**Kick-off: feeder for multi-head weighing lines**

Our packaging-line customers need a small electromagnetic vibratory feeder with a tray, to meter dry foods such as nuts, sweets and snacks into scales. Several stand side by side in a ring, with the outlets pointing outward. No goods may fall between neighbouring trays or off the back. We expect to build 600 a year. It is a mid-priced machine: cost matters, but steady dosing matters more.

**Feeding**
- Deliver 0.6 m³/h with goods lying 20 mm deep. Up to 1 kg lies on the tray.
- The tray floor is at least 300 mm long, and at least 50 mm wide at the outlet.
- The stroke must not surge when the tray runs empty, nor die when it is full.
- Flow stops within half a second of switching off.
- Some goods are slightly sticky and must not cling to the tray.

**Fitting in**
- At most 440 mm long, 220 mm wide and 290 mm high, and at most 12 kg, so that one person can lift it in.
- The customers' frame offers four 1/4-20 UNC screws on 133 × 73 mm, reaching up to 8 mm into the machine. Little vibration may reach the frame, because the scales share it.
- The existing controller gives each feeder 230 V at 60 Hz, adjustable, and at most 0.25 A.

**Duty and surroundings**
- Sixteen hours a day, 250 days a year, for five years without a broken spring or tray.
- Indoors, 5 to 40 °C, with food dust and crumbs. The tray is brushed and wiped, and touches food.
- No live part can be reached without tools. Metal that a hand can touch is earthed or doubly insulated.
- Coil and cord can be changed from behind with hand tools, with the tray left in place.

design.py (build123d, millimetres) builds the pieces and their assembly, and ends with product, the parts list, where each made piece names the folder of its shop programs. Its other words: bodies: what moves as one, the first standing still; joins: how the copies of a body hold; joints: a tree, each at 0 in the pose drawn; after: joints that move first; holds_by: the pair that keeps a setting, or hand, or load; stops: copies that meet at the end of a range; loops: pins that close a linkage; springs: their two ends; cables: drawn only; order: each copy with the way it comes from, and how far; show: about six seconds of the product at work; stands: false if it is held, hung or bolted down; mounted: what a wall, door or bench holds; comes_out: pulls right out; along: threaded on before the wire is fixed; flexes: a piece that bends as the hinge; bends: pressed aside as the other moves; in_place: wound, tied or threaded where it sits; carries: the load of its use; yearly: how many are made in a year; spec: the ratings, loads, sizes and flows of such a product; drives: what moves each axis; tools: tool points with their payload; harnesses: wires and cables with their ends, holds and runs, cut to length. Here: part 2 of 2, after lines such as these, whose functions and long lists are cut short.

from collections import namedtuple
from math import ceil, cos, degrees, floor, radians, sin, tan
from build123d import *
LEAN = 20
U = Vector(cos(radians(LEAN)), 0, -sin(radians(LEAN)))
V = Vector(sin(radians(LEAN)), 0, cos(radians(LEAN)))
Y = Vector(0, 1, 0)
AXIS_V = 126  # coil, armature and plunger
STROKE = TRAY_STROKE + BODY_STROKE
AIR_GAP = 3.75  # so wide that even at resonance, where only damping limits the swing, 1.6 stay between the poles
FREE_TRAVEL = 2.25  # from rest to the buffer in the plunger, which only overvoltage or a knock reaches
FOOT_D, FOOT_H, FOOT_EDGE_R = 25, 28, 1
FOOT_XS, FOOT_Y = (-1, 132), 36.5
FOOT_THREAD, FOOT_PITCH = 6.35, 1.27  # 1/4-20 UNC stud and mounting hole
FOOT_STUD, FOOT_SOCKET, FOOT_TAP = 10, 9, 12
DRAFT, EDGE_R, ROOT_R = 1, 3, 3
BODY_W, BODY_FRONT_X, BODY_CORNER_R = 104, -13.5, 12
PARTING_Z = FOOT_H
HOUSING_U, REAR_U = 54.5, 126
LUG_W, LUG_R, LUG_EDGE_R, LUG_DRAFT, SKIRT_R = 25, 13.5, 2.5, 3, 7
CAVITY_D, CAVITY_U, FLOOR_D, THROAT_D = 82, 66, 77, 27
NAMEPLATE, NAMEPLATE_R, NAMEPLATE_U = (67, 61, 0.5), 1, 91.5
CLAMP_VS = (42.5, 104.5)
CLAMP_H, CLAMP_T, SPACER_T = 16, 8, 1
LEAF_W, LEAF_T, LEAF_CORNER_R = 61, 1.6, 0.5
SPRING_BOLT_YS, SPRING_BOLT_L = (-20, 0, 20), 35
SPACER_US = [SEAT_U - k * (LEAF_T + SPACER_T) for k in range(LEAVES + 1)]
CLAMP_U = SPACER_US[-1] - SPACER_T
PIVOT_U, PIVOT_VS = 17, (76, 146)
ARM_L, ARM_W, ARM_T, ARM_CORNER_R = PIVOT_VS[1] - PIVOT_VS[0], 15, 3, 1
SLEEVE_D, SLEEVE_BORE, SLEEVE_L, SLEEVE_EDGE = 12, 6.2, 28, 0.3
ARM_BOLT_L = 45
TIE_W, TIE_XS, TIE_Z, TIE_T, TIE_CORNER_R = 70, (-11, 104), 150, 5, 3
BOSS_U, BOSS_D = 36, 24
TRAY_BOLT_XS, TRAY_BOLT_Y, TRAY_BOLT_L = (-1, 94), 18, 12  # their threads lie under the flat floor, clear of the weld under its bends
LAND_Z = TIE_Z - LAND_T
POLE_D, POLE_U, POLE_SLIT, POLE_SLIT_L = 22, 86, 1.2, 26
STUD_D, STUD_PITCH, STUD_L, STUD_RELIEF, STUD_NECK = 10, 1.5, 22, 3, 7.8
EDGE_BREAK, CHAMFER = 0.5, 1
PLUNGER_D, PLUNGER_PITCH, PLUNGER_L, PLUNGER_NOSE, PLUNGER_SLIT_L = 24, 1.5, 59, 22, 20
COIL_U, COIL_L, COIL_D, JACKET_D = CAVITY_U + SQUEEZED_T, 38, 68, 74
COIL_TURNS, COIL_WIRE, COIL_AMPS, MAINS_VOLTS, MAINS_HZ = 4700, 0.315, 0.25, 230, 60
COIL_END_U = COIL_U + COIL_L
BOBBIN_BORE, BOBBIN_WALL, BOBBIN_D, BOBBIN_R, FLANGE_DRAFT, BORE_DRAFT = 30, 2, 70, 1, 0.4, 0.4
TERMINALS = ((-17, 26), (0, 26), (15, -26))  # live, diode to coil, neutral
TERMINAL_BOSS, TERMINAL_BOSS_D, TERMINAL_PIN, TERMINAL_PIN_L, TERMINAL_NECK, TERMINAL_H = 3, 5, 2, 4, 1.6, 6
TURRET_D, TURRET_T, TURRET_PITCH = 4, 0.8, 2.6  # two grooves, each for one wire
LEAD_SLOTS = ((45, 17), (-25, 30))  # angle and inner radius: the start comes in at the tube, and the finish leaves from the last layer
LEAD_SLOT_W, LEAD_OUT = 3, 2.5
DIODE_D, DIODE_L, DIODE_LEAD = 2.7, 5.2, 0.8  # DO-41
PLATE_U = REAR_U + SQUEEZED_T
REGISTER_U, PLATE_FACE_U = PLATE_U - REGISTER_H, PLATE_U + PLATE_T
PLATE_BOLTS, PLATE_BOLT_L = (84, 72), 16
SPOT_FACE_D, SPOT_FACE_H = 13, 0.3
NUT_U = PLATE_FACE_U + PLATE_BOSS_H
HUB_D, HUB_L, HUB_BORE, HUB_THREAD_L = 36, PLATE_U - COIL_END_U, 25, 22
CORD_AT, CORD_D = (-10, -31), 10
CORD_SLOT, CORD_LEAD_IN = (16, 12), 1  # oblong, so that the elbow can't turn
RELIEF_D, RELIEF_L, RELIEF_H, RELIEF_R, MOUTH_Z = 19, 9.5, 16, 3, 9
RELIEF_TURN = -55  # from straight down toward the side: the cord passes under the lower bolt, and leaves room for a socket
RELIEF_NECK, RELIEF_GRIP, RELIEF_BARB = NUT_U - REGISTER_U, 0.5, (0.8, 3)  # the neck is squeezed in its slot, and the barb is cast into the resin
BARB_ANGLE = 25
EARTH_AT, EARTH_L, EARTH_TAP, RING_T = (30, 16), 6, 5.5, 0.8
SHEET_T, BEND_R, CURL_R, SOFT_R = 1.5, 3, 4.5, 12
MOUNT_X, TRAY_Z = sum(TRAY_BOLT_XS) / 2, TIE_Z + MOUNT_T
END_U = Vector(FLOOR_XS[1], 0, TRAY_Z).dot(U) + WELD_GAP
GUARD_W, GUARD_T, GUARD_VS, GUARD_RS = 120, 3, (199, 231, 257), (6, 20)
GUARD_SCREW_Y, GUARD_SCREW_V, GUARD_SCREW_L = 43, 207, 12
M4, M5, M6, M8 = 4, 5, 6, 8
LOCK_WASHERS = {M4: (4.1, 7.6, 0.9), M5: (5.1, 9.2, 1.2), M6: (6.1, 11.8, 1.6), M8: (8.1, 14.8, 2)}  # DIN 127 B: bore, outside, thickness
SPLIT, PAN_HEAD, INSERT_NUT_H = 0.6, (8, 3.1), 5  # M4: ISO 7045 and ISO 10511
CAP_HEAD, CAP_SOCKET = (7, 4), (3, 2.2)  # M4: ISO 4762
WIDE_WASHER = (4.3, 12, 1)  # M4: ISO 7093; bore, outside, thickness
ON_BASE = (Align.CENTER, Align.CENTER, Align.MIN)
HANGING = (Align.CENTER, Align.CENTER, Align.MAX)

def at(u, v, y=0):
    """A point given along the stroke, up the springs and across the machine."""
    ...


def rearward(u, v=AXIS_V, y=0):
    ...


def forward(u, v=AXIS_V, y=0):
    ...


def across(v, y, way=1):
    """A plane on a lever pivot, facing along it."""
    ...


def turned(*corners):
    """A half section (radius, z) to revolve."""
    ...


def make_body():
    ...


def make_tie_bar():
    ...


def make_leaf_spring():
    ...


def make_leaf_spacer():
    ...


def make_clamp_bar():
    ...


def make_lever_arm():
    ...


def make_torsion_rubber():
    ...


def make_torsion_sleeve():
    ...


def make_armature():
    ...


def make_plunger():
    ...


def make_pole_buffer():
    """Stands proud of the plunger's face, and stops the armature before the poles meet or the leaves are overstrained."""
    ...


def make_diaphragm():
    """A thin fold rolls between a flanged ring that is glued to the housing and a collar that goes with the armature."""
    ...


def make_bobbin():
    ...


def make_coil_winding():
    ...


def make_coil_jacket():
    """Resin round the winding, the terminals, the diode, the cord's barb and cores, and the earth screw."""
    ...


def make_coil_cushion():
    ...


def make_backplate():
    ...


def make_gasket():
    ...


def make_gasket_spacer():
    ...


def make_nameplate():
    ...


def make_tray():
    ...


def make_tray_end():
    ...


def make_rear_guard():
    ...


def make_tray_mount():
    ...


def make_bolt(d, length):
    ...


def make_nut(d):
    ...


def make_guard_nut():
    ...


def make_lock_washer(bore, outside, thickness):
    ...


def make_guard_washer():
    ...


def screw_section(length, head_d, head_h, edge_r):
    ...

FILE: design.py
def make_guard_screw():
    with BuildPart() as screw:
        revolve(screw_section(GUARD_SCREW_L, *CAP_HEAD, EDGE_BREAK), Axis.Z)
        with BuildSketch(Plane.XY.offset(CAP_HEAD[1])):
            RegularPolygon(CAP_SOCKET[0] / 2, 6, major_radius=False)
        extrude(amount=-CAP_SOCKET[1], mode=Mode.SUBTRACT)
    return screw.part


def make_foot():
    with BuildPart() as foot:
        Cylinder(FOOT_D / 2, FOOT_H, align=ON_BASE)
        fillet(foot.edges().filter_by(GeomType.CIRCLE), FOOT_EDGE_R)
        Cylinder(FOOT_THREAD / 2, FOOT_H + FOOT_STUD, align=ON_BASE)
        Cylinder(FOOT_THREAD / 2, FOOT_SOCKET, align=ON_BASE, mode=Mode.SUBTRACT)
    return foot.part


def make_strain_relief():
    """The elbow that is moulded onto the cord, which leaves toward -y; z = 0 is the face of its boss."""
    barb, barb_l = RELIEF_BARB
    with BuildPart() as relief:
        with BuildSketch():
            RectangleRounded(RELIEF_D, 2 * RELIEF_L, RELIEF_R + CHAMFER)
            split(bisect_by=Plane.XZ)
            Circle(RELIEF_D / 2)
        extrude(amount=RELIEF_H)
        fillet(relief.edges().group_by(Axis.Z)[-1], RELIEF_R)
        with BuildSketch():
            SlotOverall(*[size + RELIEF_GRIP for size in CORD_SLOT])
        extrude(amount=-RELIEF_NECK)
        with BuildSketch(Plane.XY.offset(-RELIEF_NECK)):
            SlotOverall(*[size + 2 * barb for size in CORD_SLOT])
        extrude(amount=-barb_l, taper=BARB_ANGLE)
    return relief.part


def make_earth_screw():
    height = PAN_HEAD[1]
    with BuildPart() as screw:
        revolve(screw_section(EARTH_L, *PAN_HEAD, height / 2), Axis.Z)
        # Cross recess
        for turn in (0, 90):
            recess = Rot(0, 0, turn) * turned((-M4 / 2, height), (-EDGE_BREAK, height / 3), (EDGE_BREAK, height / 3), (M4 / 2, height))
            extrude(recess, EDGE_BREAK, both=True, mode=Mode.SUBTRACT)
    return screw.part


def make_solder_terminal():
    with BuildPart() as terminal:
        Cylinder(TERMINAL_PIN / 2, TERMINAL_PIN_L - EDGE_BREAK, align=HANGING)
        Cylinder(TERMINAL_NECK / 2, TERMINAL_H, align=ON_BASE)
        with Locations(*[(0, 0, z) for z in (TURRET_T, TERMINAL_H - TURRET_PITCH, TERMINAL_H)]):
            Cylinder(TURRET_D / 2, TURRET_T, align=HANGING)
    return terminal.part


def make_diode():
    with BuildPart() as diode:
        Cylinder(DIODE_D / 2, DIODE_L, rotation=(0, 90, 0))
        Cylinder(DIODE_LEAD / 2, TERMINALS[1][0] - TERMINALS[0][0] + TURRET_D, rotation=(0, 90, 0))
    return diode.part


def on_axis(u, place):
    """u, v and y of a place given about the coil's axis."""
    return u, AXIS_V + place[1], place[0]


PLATE_BOLT_PLACES = [(p.position.X, p.position.Y) for p in GridLocations(*PLATE_BOLTS, 2, 2)]
TRAY_BOLT_PLACES = [Plane((x, y, LAND_Z), z_dir=(0, 0, -1)) for x in TRAY_BOLT_XS for y in (-TRAY_BOLT_Y, TRAY_BOLT_Y)]
GUARD_SCREW_YS = (-GUARD_SCREW_Y, GUARD_SCREW_Y)
ARM_Y = SLEEVE_L / 2 + ARM_T
SPOT_FACE_U, GUARD_FACE_U, TERMINAL_U = PLATE_FACE_U - SPOT_FACE_H, END_U + SHEET_T + GUARD_T, COIL_END_U + TERMINAL_BOSS
ELBOW = Plane(rearward(*on_axis(NUT_U, CORD_AT)).location * Rot(0, 0, RELIEF_TURN))
DIODE_AT = ((TERMINALS[0][0] + TERMINALS[1][0]) / 2, TERMINALS[0][1] + (TERMINAL_NECK + DIODE_LEAD) / 2)
WRAP_US = [TERMINAL_U + (TURRET_T + TURRET_PITCH) / 2 + k * TURRET_PITCH for k in (0, 1)]  # the turrets' grooves
DIODE_PLACE, EARTH_PLACE = rearward(*on_axis(WRAP_US[0], DIODE_AT)), forward(*on_axis(REGISTER_U - RING_T, EARTH_AT))

# Ways of the wires in the resin, as x and y about the coil's axis, and u. Earth is the longest, so that it lets go last
CORE_U, LAY_U, WRAP_U, LEAD_U = REGISTER_U - RELIEF_BARB[1], COIL_END_U + 4.3, WRAP_US[1], COIL_END_U - BOBBIN_WALL
CORE_WAYS = {"L": [(-15, -24, LAY_U), (-22, -6, LAY_U + 1), (-22, 14, WRAP_U - 1), (*TERMINALS[0], WRAP_U)],
             "N": [(-3, -29, LAY_U), (6, -26.5, WRAP_U - 1.5), (*TERMINALS[2], WRAP_U)],
             "PE": [(-3, -34, LAY_U), (9, -34.5, LAY_U + 2), (22, -29, CORE_U - 2), (29, -16, CORE_U), (30, 0, CORE_U + 1), (*EARTH_AT, CORE_U + 1)]}
LEAD_PLACES = [tuple(Vector(radius + LEAD_OUT, 0).rotate(Axis.Z, angle))[:2] for angle, radius in LEAD_SLOTS]
LEAD_WAYS = [[(*LEAD_PLACES[0], LEAD_U), (13.5, 14.5, LAY_U - 1.5), (8, 19, WRAP_U - 1), (*TERMINALS[1], WRAP_U)],
             [(*LEAD_PLACES[1], LEAD_U), (29.5, -14, LAY_U - 3.5), (27, -16, WRAP_US[0]), (21, -21, WRAP_US[0]), (*TERMINALS[2], WRAP_US[0])]]

if __name__ == "__main__":
    foot, spacer, clamp, leaf, arm = make_foot(), make_leaf_spacer(), make_clamp_bar(), make_leaf_spring(), make_lever_arm()
    rubber, sleeve, terminal, guard_screw = make_torsion_rubber(), make_torsion_sleeve(), make_solder_terminal(), make_guard_screw()
    spring_bolt, arm_bolt, plate_bolt, tray_bolt = make_bolt(M8, SPRING_BOLT_L), make_bolt(M6, ARM_BOLT_L), make_bolt(M6, PLATE_BOLT_L), make_bolt(M5, TRAY_BOLT_L)
    arm_nut, guard_nut, guard_washer, gasket_spacer = make_nut(M6), make_guard_nut(), make_guard_washer(), make_gasket_spacer()
    lock_washer = {d: make_lock_washer(*sizes) for d, sizes in LOCK_WASHERS.items()}
    body_side = Pos(0, -BODY_W / 2, PARTING_Z) * Rot(90 - DRAFT, 0, 0) * Pos(0, -PARTING_Z) * Rot(0, 0, -LEAN)

    assembly = Compound(children=[
        make_body(),  # Body-1
        *[Pos(x, y) * foot for x in FOOT_XS for y in (-FOOT_Y, FOOT_Y)],  # Foot
        body_side * Pos(NAMEPLATE_U, AXIS_V) * make_nameplate(),  # Nameplate-1
        rearward(HOUSING_U) * make_diaphragm(),  # Diaphragm-1
        make_tie_bar(),  # Tie bar-1
        rearward(BOSS_U) * make_armature(),  # Armature-1
        *[across(v, 0) * rubber for v in PIVOT_VS],  # Torsion rubber
        *[across(v, 0) * sleeve for v in PIVOT_VS],  # Torsion sleeve
        *[across(sum(PIVOT_VS) / 2, way * SLEEVE_L / 2, way) * arm for way in (-1, 1)],  # Lever arm
        *[across(v, -ARM_Y, -1) * arm_bolt for v in PIVOT_VS],  # Lever bolt
        *[across(v, ARM_Y) * lock_washer[M6] for v in PIVOT_VS],  # Lever washer
        *[across(v, ARM_Y + LOCK_WASHERS[M6][2]) * arm_nut for v in PIVOT_VS],  # Lever nut
        *[forward(u, v) * spacer for v in CLAMP_VS for u in SPACER_US],  # Leaf spacer
        *[forward(u - SPACER_T, sum(CLAMP_VS) / 2) * leaf for u in SPACER_US[:-1]],  # Leaf spring
        *[forward(CLAMP_U, v) * clamp for v in CLAMP_VS],  # Clamp bar
        *[forward(CLAMP_U - CLAMP_T, v, y) * lock_washer[M8] for v in CLAMP_VS for y in SPRING_BOLT_YS],  # Clamp washer
        *[forward(CLAMP_U - CLAMP_T - LOCK_WASHERS[M8][2], v, y) * spring_bolt for v in CLAMP_VS for y in SPRING_BOLT_YS],  # Clamp bolt
        rearward(REAR_U) * make_gasket(),  # Gasket-1
        *[rearward(*on_axis(REAR_U, p)) * gasket_spacer for p in PLATE_BOLT_PLACES],  # Gasket spacer
        rearward(PLATE_U) * make_backplate(),  # Backplate-1
        *[rearward(*on_axis(SPOT_FACE_U, p)) * lock_washer[M6] for p in PLATE_BOLT_PLACES],  # Backplate washer
        *[rearward(*on_axis(SPOT_FACE_U + LOCK_WASHERS[M6][2], p)) * plate_bolt for p in PLATE_BOLT_PLACES],  # Backplate bolt
        rearward(POLE_U + AIR_GAP) * make_plunger(),  # Plunger-1
        rearward(POLE_U + FREE_TRAVEL) * make_pole_buffer(),  # Pole buffer-1
        rearward(NUT_U) * make_nut(PLUNGER_D),  # Lock nut-1
        rearward(CAVITY_U) * make_coil_cushion(),  # Coil cushion-1
        rearward(COIL_U) * make_bobbin(),  # Bobbin-1
        rearward(COIL_U) * make_coil_winding(),  # Coil winding-1
        rearward(COIL_U) * make_coil_jacket(),  # Coil jacket-1
        *[rearward(*on_axis(TERMINAL_U, p)) * terminal for p in TERMINALS],  # Solder terminal
        DIODE_PLACE * make_diode(),  # Diode-1
        ELBOW * make_strain_relief(),  # Strain relief-1
        EARTH_PLACE * lock_washer[M4],  # Earth washer-1
        EARTH_PLACE.offset(LOCK_WASHERS[M4][2]) * make_earth_screw(),  # Earth screw-1
        Pos(MOUNT_X, 0, TIE_Z) * make_tray_mount(),  # Tray mount-1
        Pos(0, 0, TRAY_Z) * make_tray(),  # Tray-1
        rearward(END_U, GUARD_SCREW_V) * make_tray_end(),  # Tray end-1
        rearward(END_U + SHEET_T, GUARD_SCREW_V) * make_rear_guard(),  # Rear guard-1
        *[rearward(GUARD_FACE_U, GUARD_SCREW_V, y) * guard_washer for y in GUARD_SCREW_YS],  # Guard washer
        *[rearward(GUARD_FACE_U + WIDE_WASHER[2], GUARD_SCREW_V, y) * guard_screw for y in GUARD_SCREW_YS],  # Guard screw
        *[forward(END_U, GUARD_SCREW_V, y) * guard_nut for y in GUARD_SCREW_YS],  # Guard nut
        *[place * lock_washer[M5] for place in TRAY_BOLT_PLACES],  # Tray washer
        *[place.offset(LOCK_WASHERS[M5][2]) * tray_bolt for place in TRAY_BOLT_PLACES],  # Tray bolt
    ])


def copies(piece, *numbers):
    return [f"{piece}-{n}" for n in numbers]


def made(folder, material, finish, **more):
    return {"folder": folder, "material": material, "finish": finish, **more}


def spring_washer(d):
    return {"bought": f"spring lock washer DIN 127 B{d}", "material": "stainless steel 304", "finish": "stainless steel", "grams": {M4: 0.2, M5: 0.4, M6: 1, M8: 1.9}[d]}


def thread(male, d, pitch, start, end):
    return {"male": male, "d": d, "pitch": pitch, "from": start, "to": end}


def put(names, way, travel):
    return {"put": [names] if isinstance(names, str) else names, "from": way, "travel": travel}


def inside(u, place):
    return at(*on_axis(u, place))


def led(way):
    return [inside(u, (x, y)) for x, y, u in way]


WHITE, UP, DOWN = "#e4e2d6 paint", (0, 0, 1), (0, 0, -1)
LEAF_COPIES = copies("Leaf spring", 1, 2, 3, 4)
PLUNGER_IN, PLUNGER_OUT = -360 * FREE_TRAVEL / PLUNGER_PITCH, 360 * (NUT_U - POLE_U) / PLUNGER_PITCH
ARM_SWING = ceil(10 * degrees(FREE_TRAVEL / ARM_L)) / 10  # each way
CORD_EXIT = Plane(ELBOW.from_local_coords((0, -RELIEF_L, MOUTH_Z)), z_dir=-ELBOW.y_dir)
CORD_WAY = [(160, -52, 27), (139, -69, 46), (117, -70, 84), (84, -66, 120), (46, -61, 117), (26, -42, 89), (19, -12, 73), (20, 24, 64)]
CORD_END, CORD_L = (28, 50, 52), 350

product = {
    "name": "Electromagnetic vibratory feeder with tray",
    "yearly": 600,
    "pieces": {
        "Body": made("body", "cast iron", WHITE, threads=[thread(False, FOOT_THREAD, FOOT_PITCH, (x, y, FOOT_H), (x, y, FOOT_H + FOOT_TAP)) for x in FOOT_XS for y in (-FOOT_Y, FOOT_Y)]),
        "Tie bar": made("tie_bar", "aluminium A356", WHITE, threads=[thread(False, STUD_D, STUD_PITCH, at(BOSS_U, AXIS_V), at(PIVOT_U - LUG_R, AXIS_V))]),  # A356-T6
        "Nameplate": made("nameplate", "aluminium 5052-H32", "aluminium"),
        "Leaf spring": made("leaf_spring", "pultruded GRP", "#cfc77e plastic"),
        "Leaf spacer": made("leaf_spacer", "phenolic laminate", "#2b211d plastic"),
        "Clamp bar": made("clamp_bar", "stainless steel 304", "stainless steel"),
        "Lever arm": made("lever_arm", "stainless steel 304", "stainless steel"),
        "Torsion rubber": made("torsion_rubber", "rubber NR", "black rubber"),
        "Torsion sleeve": made("torsion_sleeve", "stainless steel 304", "stainless steel"),
        "Armature": made("armature", "mild steel S235", WHITE, threads=[thread(True, STUD_D, STUD_PITCH, (0, 0, -STUD_RELIEF), (0, 0, -STUD_L))]),
        "Diaphragm": made("diaphragm", "rubber CR", "black rubber"),
        "Plunger": made("plunger", "mild steel S235", "zinc steel", threads=[thread(True, PLUNGER_D, PLUNGER_PITCH, (0, 0, PLUNGER_NOSE), (0, 0, PLUNGER_L))]),
        "Pole buffer": made("pole_buffer", "rubber PU", "#c9a24a rubber"),
        "Backplate": made("backplate", "ductile iron", WHITE, threads=[thread(False, PLUNGER_D, PLUNGER_PITCH, (0, 0, NUT_U - PLATE_U), (0, 0, NUT_U - PLATE_U - HUB_THREAD_L))]),
        "Gasket": made("gasket", "rubber NBR", "black rubber"),
        "Gasket spacer": made("gasket_spacer", "stainless steel 304", "stainless steel"),
        "Coil cushion": made("coil_cushion", "rubber NBR", "black rubber"),
        "Bobbin": made("bobbin", "PA6-GF30 V0", "black plastic"),
        "Coil winding": made("coil_winding", "copper winding", "copper"),
        "Coil jacket": made("coil_jacket", "cast epoxy", "#7a3b22 plastic"),
        "Tray": made("tray", "stainless steel 304", "stainless steel", inside="blackened steel"),
        "Tray end": made("tray_end", "stainless steel 304", "stainless steel"),
        "Tray mount": made("tray_mount", "stainless steel 304", "stainless steel"),
        "Rear guard": made("rear_guard", "rubber PU", "#d3d0d8 plastic"),  # thermoplastic polyurethane sheet, which is bent hot
        "Foot": {"bought": "rubber mount 25 x 28, 45 Shore A, 1/4-20 stud and socket", "material": "rubber NR", "finish": "black rubber", "grams": 30,  # stud and socket are steel
                 "threads": [thread(True, FOOT_THREAD, FOOT_PITCH, (0, 0, FOOT_H), (0, 0, FOOT_H + FOOT_STUD)), thread(False, FOOT_THREAD, FOOT_PITCH, (0, 0, 0), (0, 0, FOOT_SOCKET))]},
        "Clamp bolt": {"bought": f"ISO4017 M8x{SPRING_BOLT_L}", "finish": "stainless steel"},
        "Clamp washer": spring_washer(M8),
        "Lever bolt": {"bought": f"ISO4017 M6x{ARM_BOLT_L}", "finish": "stainless steel"},
        "Lever washer": spring_washer(M6),
        "Lever nut": {"bought": "ISO4032 M6", "finish": "stainless steel"},
        "Backplate bolt": {"bought": f"ISO4017 M6x{PLATE_BOLT_L}", "finish": "stainless steel"},
        "Backplate washer": spring_washer(M6),
        "Lock nut": {"bought": "ISO4035 M24x1.5", "finish": "stainless steel"},  # sold in this fine pitch as ISO 8675
        "Tray bolt": {"bought": f"ISO4017 M5x{TRAY_BOLT_L}", "finish": "stainless steel"},
        "Tray washer": spring_washer(M5),
        "Guard screw": {"bought": f"ISO4762 M4x{GUARD_SCREW_L}", "finish": "stainless steel"},
        "Guard washer": {"bought": "large plain washer ISO 7093 M4", "material": "stainless steel 304", "finish": "stainless steel", "grams": 0.8},
        "Guard nut": {"bought": "ISO10511 M4", "finish": "stainless steel"},
        "Strain relief": {"bought": "right-angle strain relief, moulded onto the 3-core cord", "material": "TPE", "finish": "black plastic", "grams": 7},
        "Solder terminal": {"bought": "turret solder terminal, 2 mm knurled pin", "material": "brass C360", "finish": "brass", "grams": 0.3},
        "Diode": {"bought": "rectifier diode 1N4007 1000 V 1 A", "finish": "black plastic", "grams": 0.3},
        "Earth screw": {"bought": f"ISO7045 M4x{EARTH_L}"},
        "Earth washer": spring_washer(M4),
    },
    "bodies": {
        "base": ["Body-1"],
        "tray": ["Tie bar-1", "Armature-1", "Torsion rubber-2", "Clamp bar-2", *copies("Leaf spacer", 6, 7, 8, 9, 10), *copies("Clamp washer", 4, 5, 6), *copies("Clamp bolt", 4, 5, 6),
                 "Tray mount-1", "Tray-1", "Tray end-1", "Rear guard-1", *copies("Guard washer", 1, 2), *copies("Guard screw", 1, 2), *copies("Guard nut", 1, 2),
                 *copies("Tray washer", 1, 2, 3, 4), *copies("Tray bolt", 1, 2, 3, 4)],
        "lever arms": ["Torsion sleeve-1", *[name for piece in ("Lever arm", "Lever bolt", "Lever washer", "Lever nut") for name in copies(piece, 1, 2)]],
        "upper sleeve": ["Torsion sleeve-2"],
        "plunger": ["Plunger-1", "Pole buffer-1"],
        "lock nut": ["Lock nut-1"],
    },
    "joins": [
        ["Nameplate-1", "Body-1", "glue"],
        ["Diaphragm-1", "Body-1", "glue"],  # only its ring stands still: the collar goes with the armature, and the web flexes
        ["Armature-1", "Tie bar-1", "glue"],  # screwed up to its shoulder, with locking compound
        ["Torsion rubber-1", "Body-1", "press"],
        ["Torsion rubber-2", "Tie bar-1", "press"],
        ["Torsion rubber-1", "Torsion sleeve-1", "overmould"],
        ["Torsion rubber-2", "Torsion sleeve-2", "overmould"],
        ["Pole buffer-1", "Plunger-1", "glue"],  # it bears on the floor of its seat
        ["Strain relief-1", "Backplate-1", "snap"],
        ["Coil winding-1", "Bobbin-1", "glue"],  # wound on it, and soaked with the resin
        ["Coil jacket-1", "Coil winding-1", "glue"],  # poured round winding and bobbin
        *[["Coil jacket-1", name, "glue"] for name in ("Bobbin-1", "Backplate-1")],
        ["Bobbin-1", "Backplate-1", "glue"],
        ["Coil cushion-1", "Bobbin-1", "glue"],
        *[[name, "Bobbin-1", "press"] for name in copies("Solder terminal", 1, 2, 3)],
        *[["Diode-1", name, "solder"] for name in copies("Solder terminal", 1, 2)],
        # One continuous TIG fillet of 1.5 in 308L, all round the mount, seals the lap. On the four lobes it fills the groove under the bend 4 up the wall,
        # so that the walls take the load; its toes are blended there, and it starts and stops in the waist. Stress range at the toes 43 MPa, against 58 for FAT 100
        ["Tray mount-1", "Tray-1", "weld"],
        ["Tray end-1", "Tray-1", "weld"],  # continuous TIG seam
    ],
    "joints": [
        {"name": "stroke", "type": "turn-slide", "on": "base", "moves": "tray", "at": at(HOUSING_U, AXIS_V), "axis": -U, "about": Y,
         "range": [-FREE_TRAVEL, FREE_TRAVEL]},  # a flat arc with a little pitch, on leaves and levers, where nothing slides
        {"name": "lever", "type": "hinge", "on": "base", "moves": "lever arms", "at": at(PIVOT_U, PIVOT_VS[0]), "axis": -Y, "range": [-ARM_SWING, ARM_SWING], "flexes": "Torsion rubber-1"},
        {"name": "upper pivot", "type": "hinge", "on": "tray", "moves": "upper sleeve", "at": at(PIVOT_U, PIVOT_VS[1]), "axis": -Y, "range": [-ARM_SWING, ARM_SWING], "flexes": "Torsion rubber-2"},
        {"name": "air gap", "type": "screw", "on": "base", "moves": "plunger", "at": at(NUT_U, AXIS_V), "axis": U, "pitch": PLUNGER_PITCH, "range": [PLUNGER_IN, PLUNGER_OUT],
         "comes_out": True, "after": {"lock nut": 720}, "holds_by": ["Lock nut-1", "Backplate-1"]},
        {"name": "lock nut", "type": "screw", "on": "plunger", "moves": "lock nut", "at": at(NUT_U, AXIS_V), "axis": U, "pitch": PLUNGER_PITCH, "range": [0, 10 * 360], "comes_out": True},
    ],
    "loops": [{"between": ["lever arms", "upper sleeve"], "at": at(PIVOT_U, v), "axis": Y} for v in PIVOT_VS],
    "stops": [{"joint": "stroke.slide", "at": -FREE_TRAVEL, "between": ["Armature-1", "Pole buffer-1"]},
              {"joint": "air gap", "at": PLUNGER_IN, "between": ["Pole buffer-1", "Armature-1"]},
              {"joint": "lock nut", "at": 0, "between": ["Lock nut-1", "Backplate-1"]}],
    "bends": [["Diaphragm-1", "Armature-1"]],
    "springs": [{"copy": name, "from": ["base", at(u - SPACER_T - LEAF_T / 2, CLAMP_VS[0])], "to": ["tray", at(u - SPACER_T - LEAF_T / 2, CLAMP_VS[1])]} for name, u in zip(LEAF_COPIES, SPACER_US)],
    # The magnet pulls once a mains cycle: in motion 16 N on average and 48 N at the crest, at 0.21 A. The springs carry the weight.
    # Damping takes 13 N at the full stroke, which leaves 2.3 between the poles. Caked goods or softened springs can bring it into resonance,
    # where it swings in by 2.15 at most; with 10% more voltage as well, the buffer takes 200 N and keeps the poles 1.4 apart
    "drives": [{"joint": "stroke.slide", "by": ["Coil winding-1", "Armature-1"], "rated": 16, "peak": 48, "speed": round(radians(360) * MAINS_HZ * STROKE / 2), "brake": False}],
    "tools": [{"on": "Tray-1", "at": (MOUNT_X, 0, TRAY_Z + SHEET_T), "payload_kg": 1}],
    "carries": [{"on": ["Tray-1"], "newtons": 10}],
    "stands": False,
    "mounted": copies("Foot", 1, 2, 3, 4),
    # Supply: 230 V, 0.25 A from a separate controller, which has the switch, a slow fuse of 0.315 A and the feed-rate setting.
    # Live: cord, first terminal, diode, second terminal, coil. Neutral: coil, third terminal, cord. Earth: cord, screw in the backplate, its four bolts and spacers, body.
    # All joints are soldered first and then potted with the coil, so that no wire can swing and nothing live lies bare. The coil's leads are its own wire, in PTFE sleeves.
    # Tray, tie bar and levers hang on laminate and rubber, and have no earth: the bobbin's wall and 3 of air insulate the armature twice from the winding.
    "harnesses": [
        {"name": "Cord",
         "ends": {"elbow": {"on": "Strain relief-1", "by": "mould", "at": CORD_EXIT.origin, "out": CORD_EXIT.z_dir},
                  "supply": {"by": "open", "at": CORD_END, "out": Vector(CORD_WAY[-1]) - Vector(CORD_END)}},
         "runs": [["elbow", CORD_L, *CORD_WAY, "supply"]],
         "cables": [{"kind": "3x1.0 yellow rubber cable", "d": CORD_D, "from": "elbow", "to": "supply",
                     "cores": [["L", "1", "1", "black", COIL_AMPS], ["N", "2", "2", "white", COIL_AMPS], ["PE", "3", "3", "green-yellow"]]}]},
        {"name": "Cord cores", "after": "Strain relief-1",
         "ends": {"jacket": {"on": "Strain relief-1", "by": "strip", "at": inside(CORE_U, CORD_AT), "along": -U},
                  "L": {"on": "Solder terminal-1", "by": "solder", "at": inside(WRAP_U, TERMINALS[0]), "out": -V - Y / 2, "after": "@coil"},
                  "N": {"on": "Solder terminal-3", "by": "solder", "at": inside(WRAP_U, TERMINALS[2]), "out": -Y, "after": "@coil"},
                  "PE": {"on": "Backplate-1", "by": "ring M4", "at": inside(REGISTER_U, EARTH_AT), "out": -V, "row": -U}},
         "runs": [{"via": ["jacket", 0, *led(way[:-1]), net], "dressed": True} for net, way in CORE_WAYS.items()],
         "wires": [["L", "jacket.1", "L.1", "1 mm2 black", COIL_AMPS], ["N", "jacket.2", "N.1", "1 mm2 white", COIL_AMPS], ["PE", "jacket.3", "PE.1", "1 mm2 green-yellow"]]},
        *[{"name": f"Coil {end}", "after": "Coil winding-1",
           "ends": {"coil": {"on": "Coil winding-1", "by": "lead", "at": led(way)[0], "out": U},
                    "pin": {"on": f"Solder terminal-{k}", "by": "solder", "at": led(way)[-1], "out": inside(0, way[0]) - inside(0, way[-1])}},
           "runs": [{"via": ["coil", 0, *led(way[1:-1]), "pin"], "dressed": True}],
           "wires": [[net, "coil.1", "pin.1", f"AWG28 PTFE {colour}", COIL_AMPS]]}
          for (end, net, colour, k), way in zip((("start", "K", "red", 2), ("finish", "N", "white", 3)), LEAD_WAYS)],
    ],
    "order": [
        {"put": ["Body-1"]},
        put(copies("Foot", 1, 2, 3, 4), DOWN, 30),
        {"group": "lower torsion spring", "steps": [{"put": ["Torsion sleeve-1"]}, put("Torsion rubber-1", -Y, 30)]},  # both rubbers are moulded onto their sleeves
        put("@lower torsion spring", -Y, 70),
        put("Diaphragm-1", -U, 20),
        {"group": "carrier", "steps": [
            {"put": ["Tie bar-1"]},
            {"group": "upper torsion spring", "steps": [{"put": ["Torsion sleeve-2"]}, put("Torsion rubber-2", -Y, 30)]},
            put("@upper torsion spring", -Y, 60),
            put("Armature-1", U, 30)]},
        put("@carrier", -U, 60),
        put("Lever arm-1", -Y, 50),
        put("Lever arm-2", Y, 50),
        put(copies("Lever bolt", 1, 2), -Y, 70),
        put(copies("Lever washer", 1, 2), Y, 40),
        put(copies("Lever nut", 1, 2), Y, 40),
        *[step for k, leaf in enumerate(LEAF_COPIES, 1) for step in (put(copies("Leaf spacer", k, k + 5), -U, 40), put(leaf, -U, 40))],
        put(copies("Leaf spacer", 5, 10), -U, 40),
        put(copies("Clamp bar", 1, 2), -U, 40),
        put(copies("Clamp washer", *range(1, 7)), -U, 30),
        put(copies("Clamp bolt", *range(1, 7)), -U, 50),
        {"group": "electrical assembly", "steps": [
            {"put": ["Backplate-1"]},
            put("Strain relief-1", U, 25),
            {"group": "coil", "steps": [
                {"put": ["Bobbin-1"]},
                put(copies("Solder terminal", 1, 2, 3), U, 10),
                {"put": ["Coil winding-1"], "in_place": "wound"},
                put("Diode-1", V, 20)]},
            put("Earth washer-1", -U, 30),
            put("Earth screw-1", -U, 30),
            put("@coil", -U, 30),
            {"put": ["Coil jacket-1"], "in_place": "poured"},
            put("Coil cushion-1", -U, 10),
            {"group": "fixed pole", "steps": [{"put": ["Plunger-1"]}, put("Pole buffer-1", -U, 10)]},
            put("@fixed pole", U, 60),  # with a thread sealant that stays soft
            put("Lock nut-1", U, 20),
            put("Gasket-1", -U, 70),
            put(copies("Gasket spacer", 1, 2, 3, 4), -U, 10)]},
        put("@electrical assembly", U, 80),
        put(copies("Backplate washer", 1, 2, 3, 4), U, 20),
        put(copies("Backplate bolt", 1, 2, 3, 4), U, 30),
        {"group": "tray assembly", "steps": [
            {"put": ["Tray-1"]},
            put("Tray end-1", U, 20),
            put("Tray mount-1", DOWN, 20),
            put("Rear guard-1", U, 20),
            put(copies("Guard washer", 1, 2), U, 20),
            put(copies("Guard screw", 1, 2), U, 20),
            put(copies("Guard nut", 1, 2), -U, 7)]},
        put("@tray assembly", UP, 40),
        put(copies("Tray washer", 1, 2, 3, 4), DOWN, 10),
        put(copies("Tray bolt", 1, 2, 3, 4), DOWN, 13),  # with thread sealant, which shuts the lap's four vents
        put("Nameplate-1", -Y, 10),
    ],
    "show": [
        *[{"move": {"stroke.slide": way * STROKE / 2}, "seconds": 0.15} for way in (-1, 1) * 10],
        {"move": {"stroke.slide": 0}, "seconds": 0.2},
        {"move": {"lock nut": 720}, "seconds": 0.8},
        {"move": {"air gap": PLUNGER_IN}, "seconds": 0.8},
        {"move": {"air gap": 0}, "seconds": 0.8},
        {"move": {"lock nut": 0}, "seconds": 0.8},
    ],
    "spec": {
        "size": [406, 216, 267],
        "grams": 10000,
        "volts": MAINS_VOLTS,
        "watts": 18,  # an estimate: 8 in the copper, 6 in the iron, and the rest in springs and goods
        "work": [{"drive": "stroke.slide", "by": "motor", "out": "stroke.slide", "travel": STROKE}],
        "loads": [{"joint": "stroke.slide", "newtons": 490}],  # what the springs push back with at either end of the free travel
        "mates": [[name, "1/4-20"] for name in copies("Foot", 1, 2, 3, 4)],
    },
}
